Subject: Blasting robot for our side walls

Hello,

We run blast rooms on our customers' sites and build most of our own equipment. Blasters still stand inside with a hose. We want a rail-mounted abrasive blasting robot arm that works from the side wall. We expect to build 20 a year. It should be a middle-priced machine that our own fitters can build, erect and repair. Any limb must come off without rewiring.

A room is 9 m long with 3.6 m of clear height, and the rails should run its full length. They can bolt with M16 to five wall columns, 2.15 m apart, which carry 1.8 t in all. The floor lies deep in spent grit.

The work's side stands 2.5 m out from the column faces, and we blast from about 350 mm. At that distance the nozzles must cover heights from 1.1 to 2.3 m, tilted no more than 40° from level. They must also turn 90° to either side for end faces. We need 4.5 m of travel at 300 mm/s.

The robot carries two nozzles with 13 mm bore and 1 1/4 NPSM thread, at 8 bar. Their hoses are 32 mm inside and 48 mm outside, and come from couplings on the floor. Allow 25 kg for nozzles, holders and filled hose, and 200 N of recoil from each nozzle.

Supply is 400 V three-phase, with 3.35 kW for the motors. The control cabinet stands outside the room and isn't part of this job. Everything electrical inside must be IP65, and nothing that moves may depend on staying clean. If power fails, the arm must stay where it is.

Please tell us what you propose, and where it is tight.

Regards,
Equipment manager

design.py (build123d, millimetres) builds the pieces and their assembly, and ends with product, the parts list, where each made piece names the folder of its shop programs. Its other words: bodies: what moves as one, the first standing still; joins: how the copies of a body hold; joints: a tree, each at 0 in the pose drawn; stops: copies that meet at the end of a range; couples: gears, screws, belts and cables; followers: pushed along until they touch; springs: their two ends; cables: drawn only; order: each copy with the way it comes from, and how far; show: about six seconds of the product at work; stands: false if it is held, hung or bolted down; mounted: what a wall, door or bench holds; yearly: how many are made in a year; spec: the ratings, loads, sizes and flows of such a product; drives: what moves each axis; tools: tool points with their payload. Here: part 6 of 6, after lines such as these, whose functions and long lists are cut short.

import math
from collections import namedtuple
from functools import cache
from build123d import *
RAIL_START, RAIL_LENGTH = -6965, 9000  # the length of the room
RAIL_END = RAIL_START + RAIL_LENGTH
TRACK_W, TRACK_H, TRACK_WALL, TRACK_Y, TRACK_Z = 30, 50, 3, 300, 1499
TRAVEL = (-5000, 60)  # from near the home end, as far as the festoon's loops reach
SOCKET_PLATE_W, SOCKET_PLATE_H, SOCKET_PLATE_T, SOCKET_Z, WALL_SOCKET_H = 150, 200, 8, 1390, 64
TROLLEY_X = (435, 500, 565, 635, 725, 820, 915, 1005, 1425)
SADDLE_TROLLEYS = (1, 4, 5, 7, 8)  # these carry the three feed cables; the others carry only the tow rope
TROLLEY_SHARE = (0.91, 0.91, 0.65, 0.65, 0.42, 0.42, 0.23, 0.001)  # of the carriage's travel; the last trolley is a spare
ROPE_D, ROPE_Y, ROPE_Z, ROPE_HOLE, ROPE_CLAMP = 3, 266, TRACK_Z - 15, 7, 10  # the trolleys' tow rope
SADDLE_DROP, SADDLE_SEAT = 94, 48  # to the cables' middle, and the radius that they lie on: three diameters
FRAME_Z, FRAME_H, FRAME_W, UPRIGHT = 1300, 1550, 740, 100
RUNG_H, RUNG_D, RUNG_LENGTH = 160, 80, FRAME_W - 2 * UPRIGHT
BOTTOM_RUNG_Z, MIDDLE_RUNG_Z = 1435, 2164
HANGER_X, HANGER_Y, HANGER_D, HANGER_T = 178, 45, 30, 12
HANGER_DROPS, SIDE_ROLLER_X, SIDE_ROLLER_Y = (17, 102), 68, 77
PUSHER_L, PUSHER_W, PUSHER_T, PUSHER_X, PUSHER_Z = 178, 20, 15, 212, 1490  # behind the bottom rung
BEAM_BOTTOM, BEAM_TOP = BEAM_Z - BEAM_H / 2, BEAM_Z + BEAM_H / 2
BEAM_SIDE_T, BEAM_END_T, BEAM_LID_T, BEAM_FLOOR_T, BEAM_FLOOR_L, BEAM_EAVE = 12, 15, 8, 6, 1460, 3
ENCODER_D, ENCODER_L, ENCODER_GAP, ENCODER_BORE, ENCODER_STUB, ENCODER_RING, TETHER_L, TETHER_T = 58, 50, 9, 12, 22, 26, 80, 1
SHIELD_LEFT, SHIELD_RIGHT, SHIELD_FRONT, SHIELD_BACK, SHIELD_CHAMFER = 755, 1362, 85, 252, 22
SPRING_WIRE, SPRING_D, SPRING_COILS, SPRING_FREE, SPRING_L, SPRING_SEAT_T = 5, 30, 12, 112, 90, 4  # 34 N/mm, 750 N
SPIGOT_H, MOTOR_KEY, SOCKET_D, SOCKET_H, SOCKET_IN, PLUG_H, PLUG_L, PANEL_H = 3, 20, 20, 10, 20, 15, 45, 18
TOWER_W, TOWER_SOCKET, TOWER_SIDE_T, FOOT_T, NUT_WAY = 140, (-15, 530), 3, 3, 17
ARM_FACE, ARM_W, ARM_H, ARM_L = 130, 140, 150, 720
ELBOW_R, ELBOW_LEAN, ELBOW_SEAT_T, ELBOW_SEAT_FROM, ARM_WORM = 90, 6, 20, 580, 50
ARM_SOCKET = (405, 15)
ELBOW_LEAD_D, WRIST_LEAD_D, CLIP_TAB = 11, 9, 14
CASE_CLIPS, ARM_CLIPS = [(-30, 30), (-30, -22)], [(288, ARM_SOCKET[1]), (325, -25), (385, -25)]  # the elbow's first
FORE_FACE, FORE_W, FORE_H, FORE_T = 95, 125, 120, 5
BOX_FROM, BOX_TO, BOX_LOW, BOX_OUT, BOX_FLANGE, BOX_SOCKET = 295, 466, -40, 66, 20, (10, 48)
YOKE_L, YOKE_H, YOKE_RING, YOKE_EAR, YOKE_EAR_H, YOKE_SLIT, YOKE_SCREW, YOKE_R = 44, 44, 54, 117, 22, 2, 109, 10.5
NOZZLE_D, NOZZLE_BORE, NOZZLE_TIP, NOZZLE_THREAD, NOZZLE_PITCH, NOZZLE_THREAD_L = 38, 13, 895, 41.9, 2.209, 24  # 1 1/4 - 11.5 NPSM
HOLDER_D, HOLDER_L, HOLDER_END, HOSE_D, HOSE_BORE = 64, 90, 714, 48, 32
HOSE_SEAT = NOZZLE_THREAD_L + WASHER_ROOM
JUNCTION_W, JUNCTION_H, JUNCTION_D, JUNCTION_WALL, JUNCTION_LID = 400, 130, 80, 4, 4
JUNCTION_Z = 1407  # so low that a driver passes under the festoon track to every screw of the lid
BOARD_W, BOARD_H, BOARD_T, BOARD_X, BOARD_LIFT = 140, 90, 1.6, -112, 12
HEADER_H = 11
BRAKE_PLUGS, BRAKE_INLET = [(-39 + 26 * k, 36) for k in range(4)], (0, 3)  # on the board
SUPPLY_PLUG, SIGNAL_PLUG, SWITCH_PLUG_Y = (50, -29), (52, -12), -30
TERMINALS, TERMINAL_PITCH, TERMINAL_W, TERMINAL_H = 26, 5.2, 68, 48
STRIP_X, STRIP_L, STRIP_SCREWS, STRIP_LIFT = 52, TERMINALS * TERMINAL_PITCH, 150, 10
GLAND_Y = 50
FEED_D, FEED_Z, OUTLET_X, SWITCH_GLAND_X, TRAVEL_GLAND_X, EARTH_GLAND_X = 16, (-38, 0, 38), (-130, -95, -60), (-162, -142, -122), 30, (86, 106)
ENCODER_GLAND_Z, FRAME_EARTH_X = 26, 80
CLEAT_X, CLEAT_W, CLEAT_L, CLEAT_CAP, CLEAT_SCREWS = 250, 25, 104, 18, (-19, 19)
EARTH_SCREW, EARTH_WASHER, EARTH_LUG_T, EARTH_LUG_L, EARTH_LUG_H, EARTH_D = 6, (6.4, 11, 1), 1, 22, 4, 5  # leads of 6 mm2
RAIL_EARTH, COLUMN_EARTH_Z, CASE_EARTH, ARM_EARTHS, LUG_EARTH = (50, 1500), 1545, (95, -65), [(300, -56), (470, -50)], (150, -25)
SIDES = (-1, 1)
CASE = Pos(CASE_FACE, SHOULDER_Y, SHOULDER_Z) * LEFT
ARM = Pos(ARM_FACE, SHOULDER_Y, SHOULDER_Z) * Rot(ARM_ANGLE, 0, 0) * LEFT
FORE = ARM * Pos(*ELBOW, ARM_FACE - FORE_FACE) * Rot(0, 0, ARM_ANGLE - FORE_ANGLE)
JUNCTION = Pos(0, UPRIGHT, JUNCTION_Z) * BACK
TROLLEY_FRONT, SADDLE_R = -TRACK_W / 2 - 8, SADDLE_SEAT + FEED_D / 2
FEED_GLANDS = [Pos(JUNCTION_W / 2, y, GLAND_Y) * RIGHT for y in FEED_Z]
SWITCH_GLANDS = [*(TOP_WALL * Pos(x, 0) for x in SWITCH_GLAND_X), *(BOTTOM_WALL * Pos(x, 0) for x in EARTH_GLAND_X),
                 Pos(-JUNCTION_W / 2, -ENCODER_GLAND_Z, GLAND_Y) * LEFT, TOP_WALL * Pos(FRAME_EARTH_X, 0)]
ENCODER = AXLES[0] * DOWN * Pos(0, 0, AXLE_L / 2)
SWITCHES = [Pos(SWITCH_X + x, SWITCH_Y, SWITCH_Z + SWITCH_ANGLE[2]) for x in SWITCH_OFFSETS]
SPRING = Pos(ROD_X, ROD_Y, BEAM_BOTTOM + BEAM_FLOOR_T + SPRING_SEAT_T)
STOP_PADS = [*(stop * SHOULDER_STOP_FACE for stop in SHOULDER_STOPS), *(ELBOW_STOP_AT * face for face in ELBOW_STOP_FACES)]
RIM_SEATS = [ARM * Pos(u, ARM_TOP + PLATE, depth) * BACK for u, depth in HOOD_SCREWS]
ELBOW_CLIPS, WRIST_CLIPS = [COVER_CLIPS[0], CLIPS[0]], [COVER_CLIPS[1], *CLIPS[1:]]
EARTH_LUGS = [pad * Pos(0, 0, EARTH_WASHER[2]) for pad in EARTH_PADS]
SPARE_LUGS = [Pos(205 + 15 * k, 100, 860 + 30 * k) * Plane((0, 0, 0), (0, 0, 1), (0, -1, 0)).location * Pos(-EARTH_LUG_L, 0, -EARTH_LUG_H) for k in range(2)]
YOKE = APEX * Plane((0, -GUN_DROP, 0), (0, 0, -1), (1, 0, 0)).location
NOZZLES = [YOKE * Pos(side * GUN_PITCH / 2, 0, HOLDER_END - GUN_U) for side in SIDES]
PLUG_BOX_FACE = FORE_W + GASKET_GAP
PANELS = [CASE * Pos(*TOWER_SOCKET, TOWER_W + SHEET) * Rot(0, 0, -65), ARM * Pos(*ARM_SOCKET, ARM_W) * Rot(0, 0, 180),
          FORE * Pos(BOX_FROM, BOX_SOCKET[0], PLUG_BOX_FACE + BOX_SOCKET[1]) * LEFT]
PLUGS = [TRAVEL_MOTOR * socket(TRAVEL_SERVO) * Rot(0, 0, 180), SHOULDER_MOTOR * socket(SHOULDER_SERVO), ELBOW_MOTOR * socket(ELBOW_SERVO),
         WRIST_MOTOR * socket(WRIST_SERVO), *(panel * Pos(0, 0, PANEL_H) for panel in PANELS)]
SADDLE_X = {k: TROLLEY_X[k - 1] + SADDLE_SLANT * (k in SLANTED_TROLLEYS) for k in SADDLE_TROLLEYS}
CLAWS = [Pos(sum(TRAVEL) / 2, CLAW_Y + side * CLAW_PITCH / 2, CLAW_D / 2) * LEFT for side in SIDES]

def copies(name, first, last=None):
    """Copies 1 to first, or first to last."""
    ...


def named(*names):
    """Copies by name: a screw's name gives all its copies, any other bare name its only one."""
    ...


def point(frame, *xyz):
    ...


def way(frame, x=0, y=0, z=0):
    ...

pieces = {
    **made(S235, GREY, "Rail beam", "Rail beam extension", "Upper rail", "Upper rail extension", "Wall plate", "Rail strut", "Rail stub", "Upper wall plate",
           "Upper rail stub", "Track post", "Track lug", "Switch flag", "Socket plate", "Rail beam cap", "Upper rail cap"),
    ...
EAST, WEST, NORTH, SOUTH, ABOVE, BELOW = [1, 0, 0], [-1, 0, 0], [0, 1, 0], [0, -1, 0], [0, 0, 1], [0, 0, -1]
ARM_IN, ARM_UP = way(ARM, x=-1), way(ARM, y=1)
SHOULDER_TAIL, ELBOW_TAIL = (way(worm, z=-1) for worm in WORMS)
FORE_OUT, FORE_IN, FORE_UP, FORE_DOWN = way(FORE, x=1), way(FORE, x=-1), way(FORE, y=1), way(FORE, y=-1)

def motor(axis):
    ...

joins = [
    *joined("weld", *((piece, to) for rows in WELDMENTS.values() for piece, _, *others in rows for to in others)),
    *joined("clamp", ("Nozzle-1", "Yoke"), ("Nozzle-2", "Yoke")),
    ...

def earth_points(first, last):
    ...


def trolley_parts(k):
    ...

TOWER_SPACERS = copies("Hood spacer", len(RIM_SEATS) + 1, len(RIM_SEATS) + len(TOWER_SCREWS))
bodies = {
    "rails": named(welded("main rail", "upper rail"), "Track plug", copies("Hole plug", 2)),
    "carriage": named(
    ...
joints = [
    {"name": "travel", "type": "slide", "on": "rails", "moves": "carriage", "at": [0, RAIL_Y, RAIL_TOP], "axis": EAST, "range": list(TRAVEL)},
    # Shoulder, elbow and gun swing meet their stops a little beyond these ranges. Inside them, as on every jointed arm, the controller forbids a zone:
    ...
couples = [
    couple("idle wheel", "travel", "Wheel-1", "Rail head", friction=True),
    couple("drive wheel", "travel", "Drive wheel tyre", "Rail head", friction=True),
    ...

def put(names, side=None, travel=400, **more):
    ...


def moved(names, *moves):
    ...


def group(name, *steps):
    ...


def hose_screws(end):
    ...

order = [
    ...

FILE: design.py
    group("shoulder", put("@shoulder case"), put(copies("Seat plug", 2), EAST, 30), *(put(f"Stop buffer-{k}", way(STOP_PADS[k - 1], z=1), 20) for k in (1, 2)),
          put("@Shoulder reducer", EAST, 170), put("Shoulder reducer screw", EAST, 80), put("Torque pin-1", WEST, 120), put("Torque pin screw-1", EAST, 80),
          put("@gearbox 1", WEST, 120), put("End washer-1", WEST, 40), put("End bolt with thread lock-1", WEST, 40),
          put(motor("Shoulder"), SHOULDER_TAIL, 150), put(copies("Motor screw", 4), SHOULDER_TAIL, 320),
          put("Shoulder cover gasket", WEST, 40), put("Shoulder cover", WEST, 40), put("Shoulder cover screw", WEST, 40),
          put("Shoulder hood gasket", ABOVE), put("Tie rod", ABOVE, 60), put(copies("Tie rod nut", 2), ABOVE, 60), put("@shoulder hood", ABOVE, 520),
          put(copies("Sealing washer", 2), ABOVE, 40), put(copies("Tie rod nut", 3, 4), ABOVE, 40),
          put("Panel socket-1", WEST, 40), put("Socket nut-1", EAST, 200), put("Motor plug-2", EAST, 100), put("Shoulder side gasket", EAST, 60), put(TOWER_SPACERS, EAST, 40),
          put("Shoulder hood near side", EAST, 60), put("Shoulder hood screw", EAST, 20), put("Shoulder dust ring", EAST, 60)),
    group("elbow drive", put("@gearbox 2"), put(motor("Elbow"), ELBOW_TAIL, 60), put(copies("Motor screw", 5, 8), ELBOW_TAIL, 220), put("Motor plug-3", way(PLUGS[2], z=1), 40)),
    group("upper arm", put("@upper arm box"), put(copies("Seat plug", 3, 4), WEST, 30), *(put(f"Stop buffer-{k}", way(STOP_PADS[k - 1], z=1), 20) for k in (3, 4)),
          moved("@elbow drive", (WEST, 10), (ARM_UP, 70), (ARM_IN, 22), (ARM_UP, 250)), moved("Elbow torque pin", (EAST, 50), (ARM_UP, 100)),
          put("@Elbow reducer", WEST, 170), put("Elbow reducer screw", WEST, 60), put("Elbow torque pin screw", WEST, 80),
          put("End washer-2", EAST, 60), put("End bolt with thread lock-2", EAST, 60),
          put("Elbow cover gasket", EAST, 40), put("Elbow cover", EAST, 40), put("Elbow cover bolt", EAST, 40),
          put("Panel socket-2", WEST, 40),
          put("Arm hood gasket", ARM_UP, 100), put(copies("Hood spacer", len(RIM_SEATS)), ARM_UP, 40), put("@arm hood", ARM_UP, 200), put("Arm hood screw", ARM_UP, 150)),
    group("wrist drive", put("Wrist seat"), put("Gun hub seal", FORE_DOWN, 30), put(["Circular spline", "Flexspline", "Wave generator"], FORE_UP, 40),
          put("Wrist reducer screw", FORE_UP, 80), put([f"Bevel gearbox {part}" for part in ("case", "input", "output")], FORE_UP, 50), put("Bevel gearbox screw", FORE_UP, 90),
          put(motor("Wrist"), FORE_IN, 60), put("Wrist motor screw", FORE_IN, 180), put("Motor plug-4", FORE_DOWN, 60)),
    group("plug cover", put("@plug box"), put("Panel socket-3", FORE_IN, 60), moved("Socket nut-2", (FORE_OUT, 20), (EAST, 80))),
    *(group(f"nozzle {k}", put(f"Nozzle holder-{k}"), put(f"Nozzle washer-{k}", FORE_IN, 90), put(f"Nozzle-{k}", FORE_OUT, 50), *hose_screws(k)) for k in (1, 2)),
    *(group(f"claw {k}", put(f"Hose coupling-{k}"), *hose_screws(k + 2)) for k in (1, 2)),
    group("guns", put("Yoke"), put("Gun pin", FORE_UP, 60), put("@nozzle 1", FORE_IN, 220), put("@nozzle 2", FORE_IN, 220), put("Clamp screw", FORE_DOWN, 50)),
    group("forearm", put("@forearm box"), put("@wrist drive", FORE_UP, 200), put("Gun dust ring", FORE_DOWN, 40), put("Gun hub guard", FORE_DOWN, 40),
          put("Wrist seat screw", FORE_DOWN, 40), put("Gun stop", FORE_DOWN, 40),
          put("Gun stop screw", FORE_DOWN, 40), put("Gun hub", FORE_DOWN, 60),
          put("Plug box gasket", WEST, 40), put("@plug cover", WEST, 60), put("Plug box screw", WEST, 100), put("Wrist hood gasket", FORE_UP, 150),
          put(copies("Sill spacer", 4), FORE_UP, 60), put("@wrist hood", FORE_UP, 200), put(copies("Draw screw washer", 4), FORE_DOWN, 30), put("Wrist draw screw", FORE_DOWN, 130),
          put("Wrist hood screw", EAST, 30), put("@guns", FORE_DOWN, 80), put("Yoke screw", FORE_DOWN, 120), put("Elbow dust ring", EAST, 150)),
    put("@main rail"), put("@upper rail", ABOVE),
    *(put(trolley_parts(k), WEST, x - RAIL_START + 100) for k, x in reversed(list(enumerate(TROLLEY_X, 1)))),
    put("Track plug", WEST, 40), put("Wall socket", SOUTH, 200), put("Socket screw", WEST, 80), *(put(names, WEST, 40) for names in earth_points(6, 6)),
    put("@carriage", WEST, SHIELD_RIGHT - RAIL_START + 100), put(copies("End stop", 2), ABOVE, 150), put("Stop bolt", ABOVE, 150),
    put("Wheel hatch", ABOVE, 60), put("Hatch screw", ABOVE, 60),  # once the pinch spring is set to its length
    put(copies("Hole plug", 2), ABOVE, 30),  # once the frame is set plumb
    moved("Junction lid", (NORTH, 20), (BELOW, 250)), put("Lid screw", NORTH, 40),
    put(copies("Mount dowel", 2), SOUTH, 60), put("@shoulder", SOUTH), put("Mount screw", SOUTH),
    put("Output disc", EAST, 60), put("Disc screw", EAST, 60), put("Hub cover", EAST, 60), put("@upper arm", EAST, 250), put("Hub screw", EAST, 80),
    put("@forearm", WEST, 250), put("Lug screw", WEST, 60), *(put(f"Motor plug-{k}", way(PLUGS[k - 1], z=1), 30) for k in (5, 6, 7)),
    put([copies("Wide cable clip", 2), copies("Cable clip", 3)], WEST, 40), put("Clip screw", WEST, 40), *(put(names, WEST, 40) for names in earth_points(2, 5)),
    put("@claw 1", ABOVE, 100), put("@claw 2", ABOVE, 100),
]


# ---------------------------------------------------------------- cables and hoses
def laid(d, finish, *corners):
    """A cable in straight runs from corner to corner, each on its body, with bends of more than three diameters."""
    spots = [Vector(spot) for _, spot, _ in corners]
    runs = [(b - a).normalized() for a, b in zip(spots, spots[1:])]
    through = [(corners[0][0], spots[0], runs[0])]
    for (body, _, radius), spot, before, after in zip(corners[1:], spots[1:], runs, runs[1:]):
        half = math.radians(before.get_angle(after)) / 2
        setback = max(radius, 3.2 * d) * math.tan(half)
        middle = [(body, spot + (after - before).normalized() * setback * math.tan(half / 2), before + after)] if half > 0.5 else []
        through += [(body, spot - before * setback, before), *middle, (body, spot + after * setback, after)] if setback > 0.5 else [(body, spot, after)]
    return hung(d, finish, *through, (corners[-1][0], spots[-1], runs[-1]))


def hung(d, finish, *through):
    return {"d": d, "finish": finish, "through": [[body, [round(v, 1) for v in spot], [round(v, 3) for v in Vector(heading).normalized()]] for body, spot, heading in through]}


def on(body, *spots, radius=0):
    return [(body, spot, radius) for spot in spots]


FEED_BEND, LANE = 4 * FEED_D, FEED_D + 1
FESTOON_LOOPS = ((1050, 0, 770, 108), (810, -10, 845, 85), (690, 100, 745, 95), (535, 0, 685, 115))  # x, y off the track and z of the lowest point, half the width
WALL_LOOP = (1490, 1226)  # x and z of the lowest point of the span to the wall socket
WALL_SPAN = (("rails", 1740, 1320, (-1, 0, -0.55)), ("rails", *WALL_LOOP, WEST), ("trolley 8", 1255, 1330, (-1, 0, 0.8)))
TOW_LOOP = (330, 0, 1060, 75)  # between the first trolley and the carriage
ROPE_RISES, ROPE_BEND, ROPE_SAG = (120, 120, 120, 165, 120), 20, 32  # the tow rope's bights hang so much higher than these five loops


def festoon(lane):
    """One of the three feed cables, from the wall socket over the saddles and through the cleat to the junction box."""
    y, top, saddles = TRACK_Y + LANE * (lane - 1), TRACK_Z - SADDLE_DROP, SADDLE_TROLLEYS[::-1]
    inlet = Vector(point(JUNCTION * FEED_GLANDS[lane]))

    def over(k, *angles):
        """Points round a saddle, by their angles from its top."""
        return [(f"trolley {k}", (SADDLE_X[k] + SADDLE_R * math.sin(a), y, top - SADDLE_R * (1 - math.cos(a))), (-math.cos(a), 0, math.sin(a)))
                for a in map(math.radians, angles)]

    through = [("rails", (RAIL_END - WALL_SOCKET_H, y, SOCKET_Z), WEST), *((body, (x, y, z), heading) for body, x, z, heading in WALL_SPAN), *over(saddles[0], 0, -45, -90)]
    for right, left, (x, lean, z, belly) in zip(saddles, saddles[1:], FESTOON_LOOPS):
        a, b = f"trolley {right}", f"trolley {left}"
        through += [(a, (x + belly, y + lean, z + 1.3 * belly), BELOW), (a, (x, y + lean, z), WEST), (b, (x - belly, y + lean, z + 1.3 * belly), ABOVE),
                    *over(left, 90, 45, 0, -45, -90)]
    riser, nested = CLEAT_X + CLEAT_W / 2 + FEED_BEND + 20 * (2 - lane), 20 * (1 - lane)
    through += [(f"trolley {saddles[-1]}", (375, y, 1160), BELOW), ("carriage", (350 + nested / 2, (y + inlet.Y) / 2, TOW_LOOP[2] + nested), (-0.3, -1, 0)),
                ("carriage", (riser - 15, inlet.Y, 1160), ABOVE), ("carriage", (riser, inlet.Y, inlet.Z - FEED_BEND), ABOVE),
                ("carriage", (riser - FEED_BEND, inlet.Y, inlet.Z), WEST), ("carriage", (JUNCTION_W / 2 - 15, inlet.Y, inlet.Z), WEST),
                ("carriage", (STRIP_X + STRIP_L / 2, inlet.Y, JUNCTION_Z + 0.7 * (inlet.Z - JUNCTION_Z)), WEST)]
    return hung(FEED_D, BLACK, *through)


def loop_tie(body, x, y, z, tail):
    """Binds the three cables at the foot of a loop; its tail hangs down."""
    r = FEED_D / 2 + 2
    return hung(3, BLACK, *((body, (x + dx, y + dy, z + dz), heading) for dx, dy, dz, heading in (
        (4, -LANE, -r, NORTH), (4, LANE, -r, NORTH), (4, LANE + r, 0, ABOVE), (3, LANE, r, SOUTH), (1, -LANE, r, SOUTH), (0, -LANE - r, 0, BELOW), (0, -LANE - r, -tail, BELOW))))


def tow_rope():
    """One steel rope from the pusher, through the trolleys' clamps, to the socket plate. It has a bight in each of the cables' loops, and goes taut before they do."""
    ties = [("carriage", PUSHER_X - ROPE_BEND), *((f"trolley {k}", x) for k, x in enumerate(TROLLEY_X[:len(TROLLEY_SHARE)], 1))]
    shares, loops = (1, *TROLLEY_SHARE), list(zip((*FESTOON_LOOPS, TOW_LOOP), ROPE_RISES))
    through = [("carriage", (PUSHER_X, ROPE_Y, PUSHER_Z + PUSHER_T), BELOW)]
    for (left, a), (right, b), pulled, held in zip(ties, ties[1:], shares, shares[1:]):
        if pulled > held:
            (x, _, z, belly), rise = loops.pop()
            low, belly = z + rise, 0.8 * belly
            through += [(left, (a + ROPE_BEND, ROPE_Y, ROPE_Z - ROPE_BEND), BELOW), (left, (x - belly, ROPE_Y - FEED_D, low + 1.3 * belly), BELOW),
                        (left, (x, ROPE_Y - FEED_D, low), EAST), (right, (x + belly, ROPE_Y - FEED_D, low + 1.3 * belly), ABOVE),
                        (right, (b - ROPE_BEND, ROPE_Y, ROPE_Z - ROPE_BEND), ABOVE)]
        through += [(right, (b + side * ROPE_CLAMP / 2, ROPE_Y, ROPE_Z), EAST) for side in SIDES]
    spare = f"trolley {len(TROLLEY_X)}"
    through += [(spare, (sum(TROLLEY_X[-2:]) / 2, ROPE_Y, ROPE_Z - ROPE_SAG), EAST), *((spare, (TROLLEY_X[-1] + side * ROPE_CLAMP / 2, ROPE_Y, ROPE_Z), EAST) for side in SIDES)]
    return hung(ROPE_D, "steel", *through, ("rails", (RAIL_END, ROPE_Y, ROPE_Z), EAST))


def blast_hose(k):
    """From its coupling, in a bight on the floor, between the rollers, into a nozzle holder: 8 m, of which the farthest pose takes 7.5."""
    x, eye, holder = point(NOZZLES[k])[0], HANGER_X + 26 * SIDES[k], NOZZLES[k]
    z = BOTTOM_RUNG_Z - RUNG_H / 2 - sum(HANGER_DROPS) / 2
    turn, start, _ = point(CLAWS[k], 0, 0, 600)
    back, low = -600 - 35 * SIDES[k], HOSE_D / 2 + 6
    return hung(HOSE_D, "#55555a rubber",
                ("rails", point(CLAWS[k], 0, 0, -85), WEST), ("rails", point(CLAWS[k], 0, 0, 40), WEST), ("rails", (turn, start, low), WEST),
                ("rails", (turn - (back - start) / 2, (start + back) / 2, low), NORTH), ("rails", (turn, back, low), EAST),
                ("carriage", (eye - 725, back, low), EAST), ("carriage", (eye - 425, back + 130, low), (0.8, 1, 0)), ("carriage", (eye - 155, 80, 330), (0.3, 0.8, 0.8)),
                ("carriage", (eye - 55, 290, 850), (0.05, 0, 1)), ("carriage", (eye, HANGER_Y, z), (0, -1, 0.4)),
                ("carriage", (0.7 * eye + 0.3 * x - 25, -280, 1378), (-0.15, -1, 0)), ("forearm", (x, -725, 1262), (0, -1, -0.5)),
                ("guns", point(holder, 0, 0, -HOLDER_L - 60), FORE_OUT), ("guns", point(holder, 0, 0, -HOSE_SEAT), FORE_OUT))


STRIP_END = STRIP_X - STRIP_L / 2


def arm_lead(k, level, riser, low, over):
    """From the terminal strip through a gland, in a loop of slack under the junction box, and up past its side."""
    x, behind = OUTLET_X[k], LEAD_Y - 25
    return [*on("carriage", (STRIP_END, LEAD_Y, JUNCTION_Z + level), (x, LEAD_Y, JUNCTION_Z + level)),
            *on("carriage", (x, LEAD_Y, low), (riser, behind, low), radius=45 + 10 * k), *on("carriage", (riser, behind, over), radius=60)]


def into_plug(body, plug, reach):
    return on(body, point(plug, PLUG_L + reach, 0, PLUG_H), point(plug, PLUG_L, 0, PLUG_H))


def pigtail(d, body, frame, k, *corners):
    """Inside a hood: from a motor's plug to the back of its panel socket."""
    return laid(d, BLACK, *into_plug(body, PLUGS[k], 0)[:1], *on(body, *(point(frame, *corner) for corner in corners), point(PANELS[k - 1], 0, 0, -8)))


def switch_lead(k):
    x, y, z = point(SWITCHES[k], 0, 0, 28)
    over, seat = BEAM_TOP + BEAM_LID_T + 8, JUNCTION * SWITCH_GLANDS[k]
    inside = point(seat, 0, 0, -JUNCTION_H / 2 - SWITCH_PLUG_Y)
    return laid(5, BLACK, *on("carriage", (x, y, z), (x, y, over), (x, 200, over), (x + 60, 130, 2060), point(seat, 0, 0, 480),
                              inside, (inside[0], UPRIGHT + BOARD_LIFT + HEADER_H, inside[2])))


def encoder_lead():
    """From the terminal strip, over the beam's lid, down to the position encoder."""
    level, over, riser = JUNCTION_Z + ENCODER_GLAND_Z, BEAM_TOP + BEAM_LID_T + 16, -JUNCTION_W / 2 - 45
    x, y, z = point(ENCODER, 0, -ENCODER_D / 2, ENCODER_GAP + ENCODER_L / 2)
    return laid(6, BLACK, *on("carriage", (STRIP_END, LEAD_Y, level), (riser, LEAD_Y, level), (riser, LEAD_Y, 1600), (ENCODER_RISER, 240, 2000), (ENCODER_RISER, 240, over),
                              (ENCODER_RISER, 400, over), (x, 400, over), (x, y, over), (x, y, z)))


def earth_lead(k):
    """A spare earth lead with its lug, left hanging under the frame, beside the hoses."""
    x, level = EARTH_GLAND_X[k], 1292 + 10 * k
    return laid(EARTH_D, OVERSPRAYED, *on("carriage", (x, LEAD_Y, JUNCTION_Z - TERMINAL_W / 2), (x, LEAD_Y, level), (240 + 12 * k, LEAD_Y - 10, level)),
                *on("carriage", (240 + 12 * k, 120, 1080), radius=50), *at_lug("carriage", SPARE_LUGS[k], 30))


def at_lug(body, lug, reach):
    """From a point ahead of an earth lug into its barrel."""
    return on(body, point(lug, EARTH_LUG_L + reach, 0, EARTH_LUG_H), point(lug, EARTH_LUG_L, 0, EARTH_LUG_H))


def at_clip(body, clip, d, *reaches, radius=0):
    """Points in line with a clip."""
    return on(body, *(point(clip, reach, CLIP_TAB, d / 2 + 2) for reach in reaches), radius=radius)


def board_lead(plug, level):
    """From the terminal strip to a plug on the board."""
    x, high = BOARD_X + plug[0], BOARD_LIFT + HEADER_H + 15
    corners = [(STRIP_END, level, high), *([(x + 25, level, high)] if level != plug[1] else []), (x, plug[1], high), (x, plug[1], BOARD_LIFT + HEADER_H)]
    return laid(4, "brown plastic", *on("carriage", *(point(JUNCTION, *corner) for corner in corners)))


BLACK, OVERSPRAYED, GREEN_YELLOW = "black rubber", "#c9772e rubber", "#5f7d1e plastic"
LEAD_Y, ENCODER_RISER = UPRIGHT + GLAND_Y, -180
# Supplies, all from the cabinet outside the room (isolator, breakers, four servo drives, 24 V supply, two-channel safety relay), by the wall socket:
#   feed cable 1, 16 mm: the drives' outputs for travel (400 V, 3.5 A, 10 A peak) and shoulder (400 V, 4 A, 12 A peak), 2.5 mm2, with earth
#   feed cable 2, 16 mm: the drives' outputs for elbow (400 V, 2.6 A, 8 A peak) and gun swing (400 V, 1.5 A, 4.5 A peak), 1.5 mm2, with earth
#   feed cable 3, 16 mm: 24 V DC, 0.5 A, for switches and position encoder; four brake pairs (24 V, 0.5 A each); five screened encoder pairs; three switch signals
# These 35 circuits take 18 of the strip's double-deck terminals; five more take earths and screens, and three are spare.
# Each motor has one hybrid cable (power, earth, brake pair, encoder pair) from the terminal strip to its plug. Those of the arm end in plugs at the hoods,
# whose panel sockets have short leads to the motors: shoulder, upper arm and forearm each come off without unwiring.
# The junction board fuses the 24 V for the three switches (home, two limits), and passes each brake's pair by a 33 V clamp, through which it closes in about 25 ms.
# The position encoder on the idle axle goes to the travel drive's second input, so that the tyre's creep doesn't count.
# Earth: 6 mm2 leads join the wall socket to the rails, and the terminal strip to the column, to which beam and shoulder case are bolted on bare faces;
# two slack, fine-stranded bonding straps span the shoulder and the elbow, so that no fault or static current passes a bearing.
# Each ends in a ring lug, on a serrated washer and a screw of its own.
# Each motor has the earth core of its cable, the hoods their sockets' earthed shells on bare seats, and the guns their antistatic hoses.
# No brake has a live wire while it holds: the cabinet switches both wires of each pair, through its own 1 A fuse, so that no single short releases it.
# The stop buttons and door switches act on the safety relay. It shuts off the blast air at the pot, outside the room, has the drives stop the axes,
# lets the brakes fall in, and only then cuts the drives' torque (stop category 1).
# Whip checks span the claw couplings; they are not drawn
# The ties that hold the fixed runs to frame and beam are not drawn
cables = [
    *(festoon(lane) for lane in range(3)),
    *(loop_tie(f"trolley {SADDLE_TROLLEYS[-1 - k]}", FESTOON_LOOPS[k][0], TRACK_Y, FESTOON_LOOPS[k][2], tail) for k, tail in ((0, 130), (3, 95))),
    loop_tie("rails", WALL_LOOP[0], TRACK_Y, WALL_LOOP[1], 15),
    *(blast_hose(k) for k in range(2)),
    tow_rope(),
    laid(12, OVERSPRAYED, *on("carriage", (TRAVEL_GLAND_X, LEAD_Y, JUNCTION_Z + TERMINAL_W / 2), (TRAVEL_GLAND_X, LEAD_Y, 1620), (45, 120, 1760), (50, 120, 1960), (110, 160, 2080),
                              (215, 200, 2230), (400, 262, 2326), (500, 290, 2345), (680, 295, 2334), (800, 295, 2334), (850, 264, 2328), radius=60),
         *into_plug("carriage", PLUGS[0], 200)),
    laid(11, BLACK, *arm_lead(0, 12, -222, 1266, 1545), *on("carriage", (-135, -60, 1545), (-120, -110, 1700), (-112, -95, 2100), radius=60), *into_plug("carriage", PLUGS[4], 35)),
    laid(ELBOW_LEAD_D, BLACK, *arm_lead(1, -2, -238, 1251, 1575), *on("carriage", (-115, -45, 1575), point(CASE, -139, CASE_CLIPS[0][1], 164), radius=45),
         *at_clip("carriage", ELBOW_CLIPS[0], ELBOW_LEAD_D, -25, 0), *at_clip("carriage", ELBOW_CLIPS[0], ELBOW_LEAD_D, 65, radius=45),
         *on("upper arm", point(ARM, 95, -135, 245), point(ARM, 185, -75, 238), radius=45),
         *at_clip("upper arm", ELBOW_CLIPS[1], ELBOW_LEAD_D, -40, 20), *into_plug("upper arm", PLUGS[5], 15)),
    laid(WRIST_LEAD_D, BLACK, *arm_lead(2, -16, -254, 1236, 1600), *on("carriage", (-135, -72, 1600), point(CASE, -112, CASE_CLIPS[1][1], 163), radius=40),
         *at_clip("carriage", WRIST_CLIPS[0], WRIST_LEAD_D, -15, 0), *at_clip("carriage", WRIST_CLIPS[0], WRIST_LEAD_D, 45, radius=40),
         *on("upper arm", point(ARM, 95, -205, 250), radius=55), *at_clip("upper arm", WRIST_CLIPS[1], WRIST_LEAD_D, -50), *at_clip("upper arm", WRIST_CLIPS[2], WRIST_LEAD_D, 40),
         *on("upper arm", point(ARM, 420, -215, ARM_W + 40), point(ARM, 620, -230, ARM_W + 85), radius=55),
         *on("forearm", point(FORE, 130, -115, FORE_W + 60), radius=45), *into_plug("forearm", PLUGS[6], 65)),
    pigtail(11, "carriage", CASE, 1, (-134, 372, 33), (-110, TOWER_SOCKET[1], 70), (*TOWER_SOCKET, 70)),  # unplugged through the open side before the hood is lifted
    pigtail(11, "upper arm", ARM, 2, (ARM_SOCKET[0], 113, ARM_WORM), (*ARM_SOCKET, ARM_WORM)),
    pigtail(WRIST_LEAD_D, "forearm", FORE, 3, (450, -23, FORE_W / 2), (400, 5, 90), (400, BOX_SOCKET[0], PLUG_BOX_FACE + BOX_SOCKET[1])),
    laid(EARTH_D, GREEN_YELLOW, *on("carriage", (FRAME_EARTH_X, LEAD_Y, JUNCTION_Z + TERMINAL_W / 2), (FRAME_EARTH_X, LEAD_Y, COLUMN_EARTH_Z + EARTH_LUG_L + 40)),
         *at_lug("carriage", EARTH_LUGS[0], 40)),
    laid(EARTH_D, GREEN_YELLOW, *at_lug("carriage", EARTH_LUGS[1], 40)[::-1], *on("upper arm", point(ARM, 150, -215, 170), point(ARM, 235, -185, 155), radius=25),
         *at_lug("upper arm", EARTH_LUGS[2], 30)),
    laid(EARTH_D, GREEN_YELLOW, *at_lug("upper arm", EARTH_LUGS[3], 25)[::-1], *on("upper arm", point(ARM, 460, -195, ARM_W + 25), point(ARM, 650, -215, ARM_W + 60), radius=50),
         *at_lug("forearm", EARTH_LUGS[4], 70)),
    laid(EARTH_D, GREEN_YELLOW, *on("rails", *((RAIL_END - WALL_SOCKET_H / 2, TRACK_Y + RAIL_EARTH[0], SOCKET_Z + rise) for rise in (21, 42))), *at_lug("rails", EARTH_LUGS[5], 12)),
    *(earth_lead(k) for k in range(2)),
    *(switch_lead(k) for k in range(3)),
    encoder_lead(),
    *(board_lead(plug, plug[1] - 5 * (4 - k)) for k, plug in enumerate(BRAKE_PLUGS)),
    *(board_lead(plug, plug[1]) for plug in (BRAKE_INLET, SUPPLY_PLUG, SIGNAL_PLUG)),
]

product = {
    "name": "Four-axis side-wall abrasive blasting robot on rails",
    "yearly": 20,
    "pieces": pieces,
    "bodies": bodies,
    "joins": joins,
    "joints": joints,
    "couples": couples,
    "followers": [{"joint": "pinch lever", "between": named("Pinch roller", "Rail head"), "toward": -1}],
    "springs": [{"copy": "Pinch spring-1", "from": ["carriage", point(SPRING)], "to": ["pinch lever", point(SPRING, 0, 0, SPRING_L)]}],
    "stops": [{"joint": "travel", "at": end, "between": [f"Buffer-{k}", f"End stop-{k}"]} for k, end in enumerate(TRAVEL, 1)],
    # Travel: motor and gearbox give 1.5 kN, 1.9 at peak. The tyre bears 3.0 kN of weight and 2.5 of the pinch roller, and grips with 1.65 kN even on a dusty rail
    # (friction 0.3). Recoil, drag and speeding up take 1.15.
    # Shoulder, elbow, gun swing: the reducers set the ratings. At full speed the four motors turn at 1830, 2720, 2430 and 2000 rpm.
    # With payload and recoil, the worst poses ask 1200 N m of the shoulder and 400 of the elbow.
    "drives": [
        {"joint": "travel", "by": named("Travel stator", "Travel rotor"), "rated": 1500, "peak": 1900, "speed": 300, "brake": True},
        {"joint": "shoulder", "by": named("Shoulder stator", "Shoulder rotor"), "rated": 1225, "peak": 3060, "speed": 18, "brake": True},
        {"joint": "elbow", "by": named("Elbow stator", "Elbow rotor"), "rated": 412, "peak": 1030, "speed": 24, "brake": True},
        {"joint": "gun swing", "by": named("Wrist stator", "Wrist rotor"), "rated": 80, "peak": 200, "speed": 120, "brake": True},
    ],
    "tools": [{"on": "Yoke-1", "at": point(YOKE, 0, 0, YOKE_L / 2), "payload_kg": 25}],
    "cables": cables,
    "order": order,
    "show": [
        {"move": {"travel": -800, "shoulder": 25, "elbow": -15, "gun swing": 50}, "seconds": 1.4},
        {"move": {"travel": -1700, "gun swing": -50}, "seconds": 1.3},
        {"move": {"travel": -2600, "shoulder": 45, "elbow": -45, "gun swing": 50}, "seconds": 1.3},
        {"move": {"travel": -1300, "shoulder": 5, "elbow": 30, "gun swing": -50}, "seconds": 1.8},
        {"move": {"travel": 0, "shoulder": 0, "elbow": 0, "gun swing": 0}, "seconds": 1.8},
    ],
    "stands": False,
    "mounted": [*copies("Wall plate", 5), *copies("Upper wall plate", 5)],
    "spec": {"grams": 1550000, "volts": 400, "watts": 3350, "ip": 65,
             "flows": [{"of": "air", "bar": 8, "in": point(holder, 0, 0, -HOSE_SEAT), "out": point(holder, 0, 0, NOZZLE_TIP - HOLDER_END - 5), "bore": NOZZLE_BORE}
                       for holder in NOZZLES],
             "loads": [{"on": "Yoke-1", "newtons": 400, "way": FORE_IN, "at": point(YOKE, 0, 0, YOKE_L / 2)}]},  # the recoil of both nozzles
}
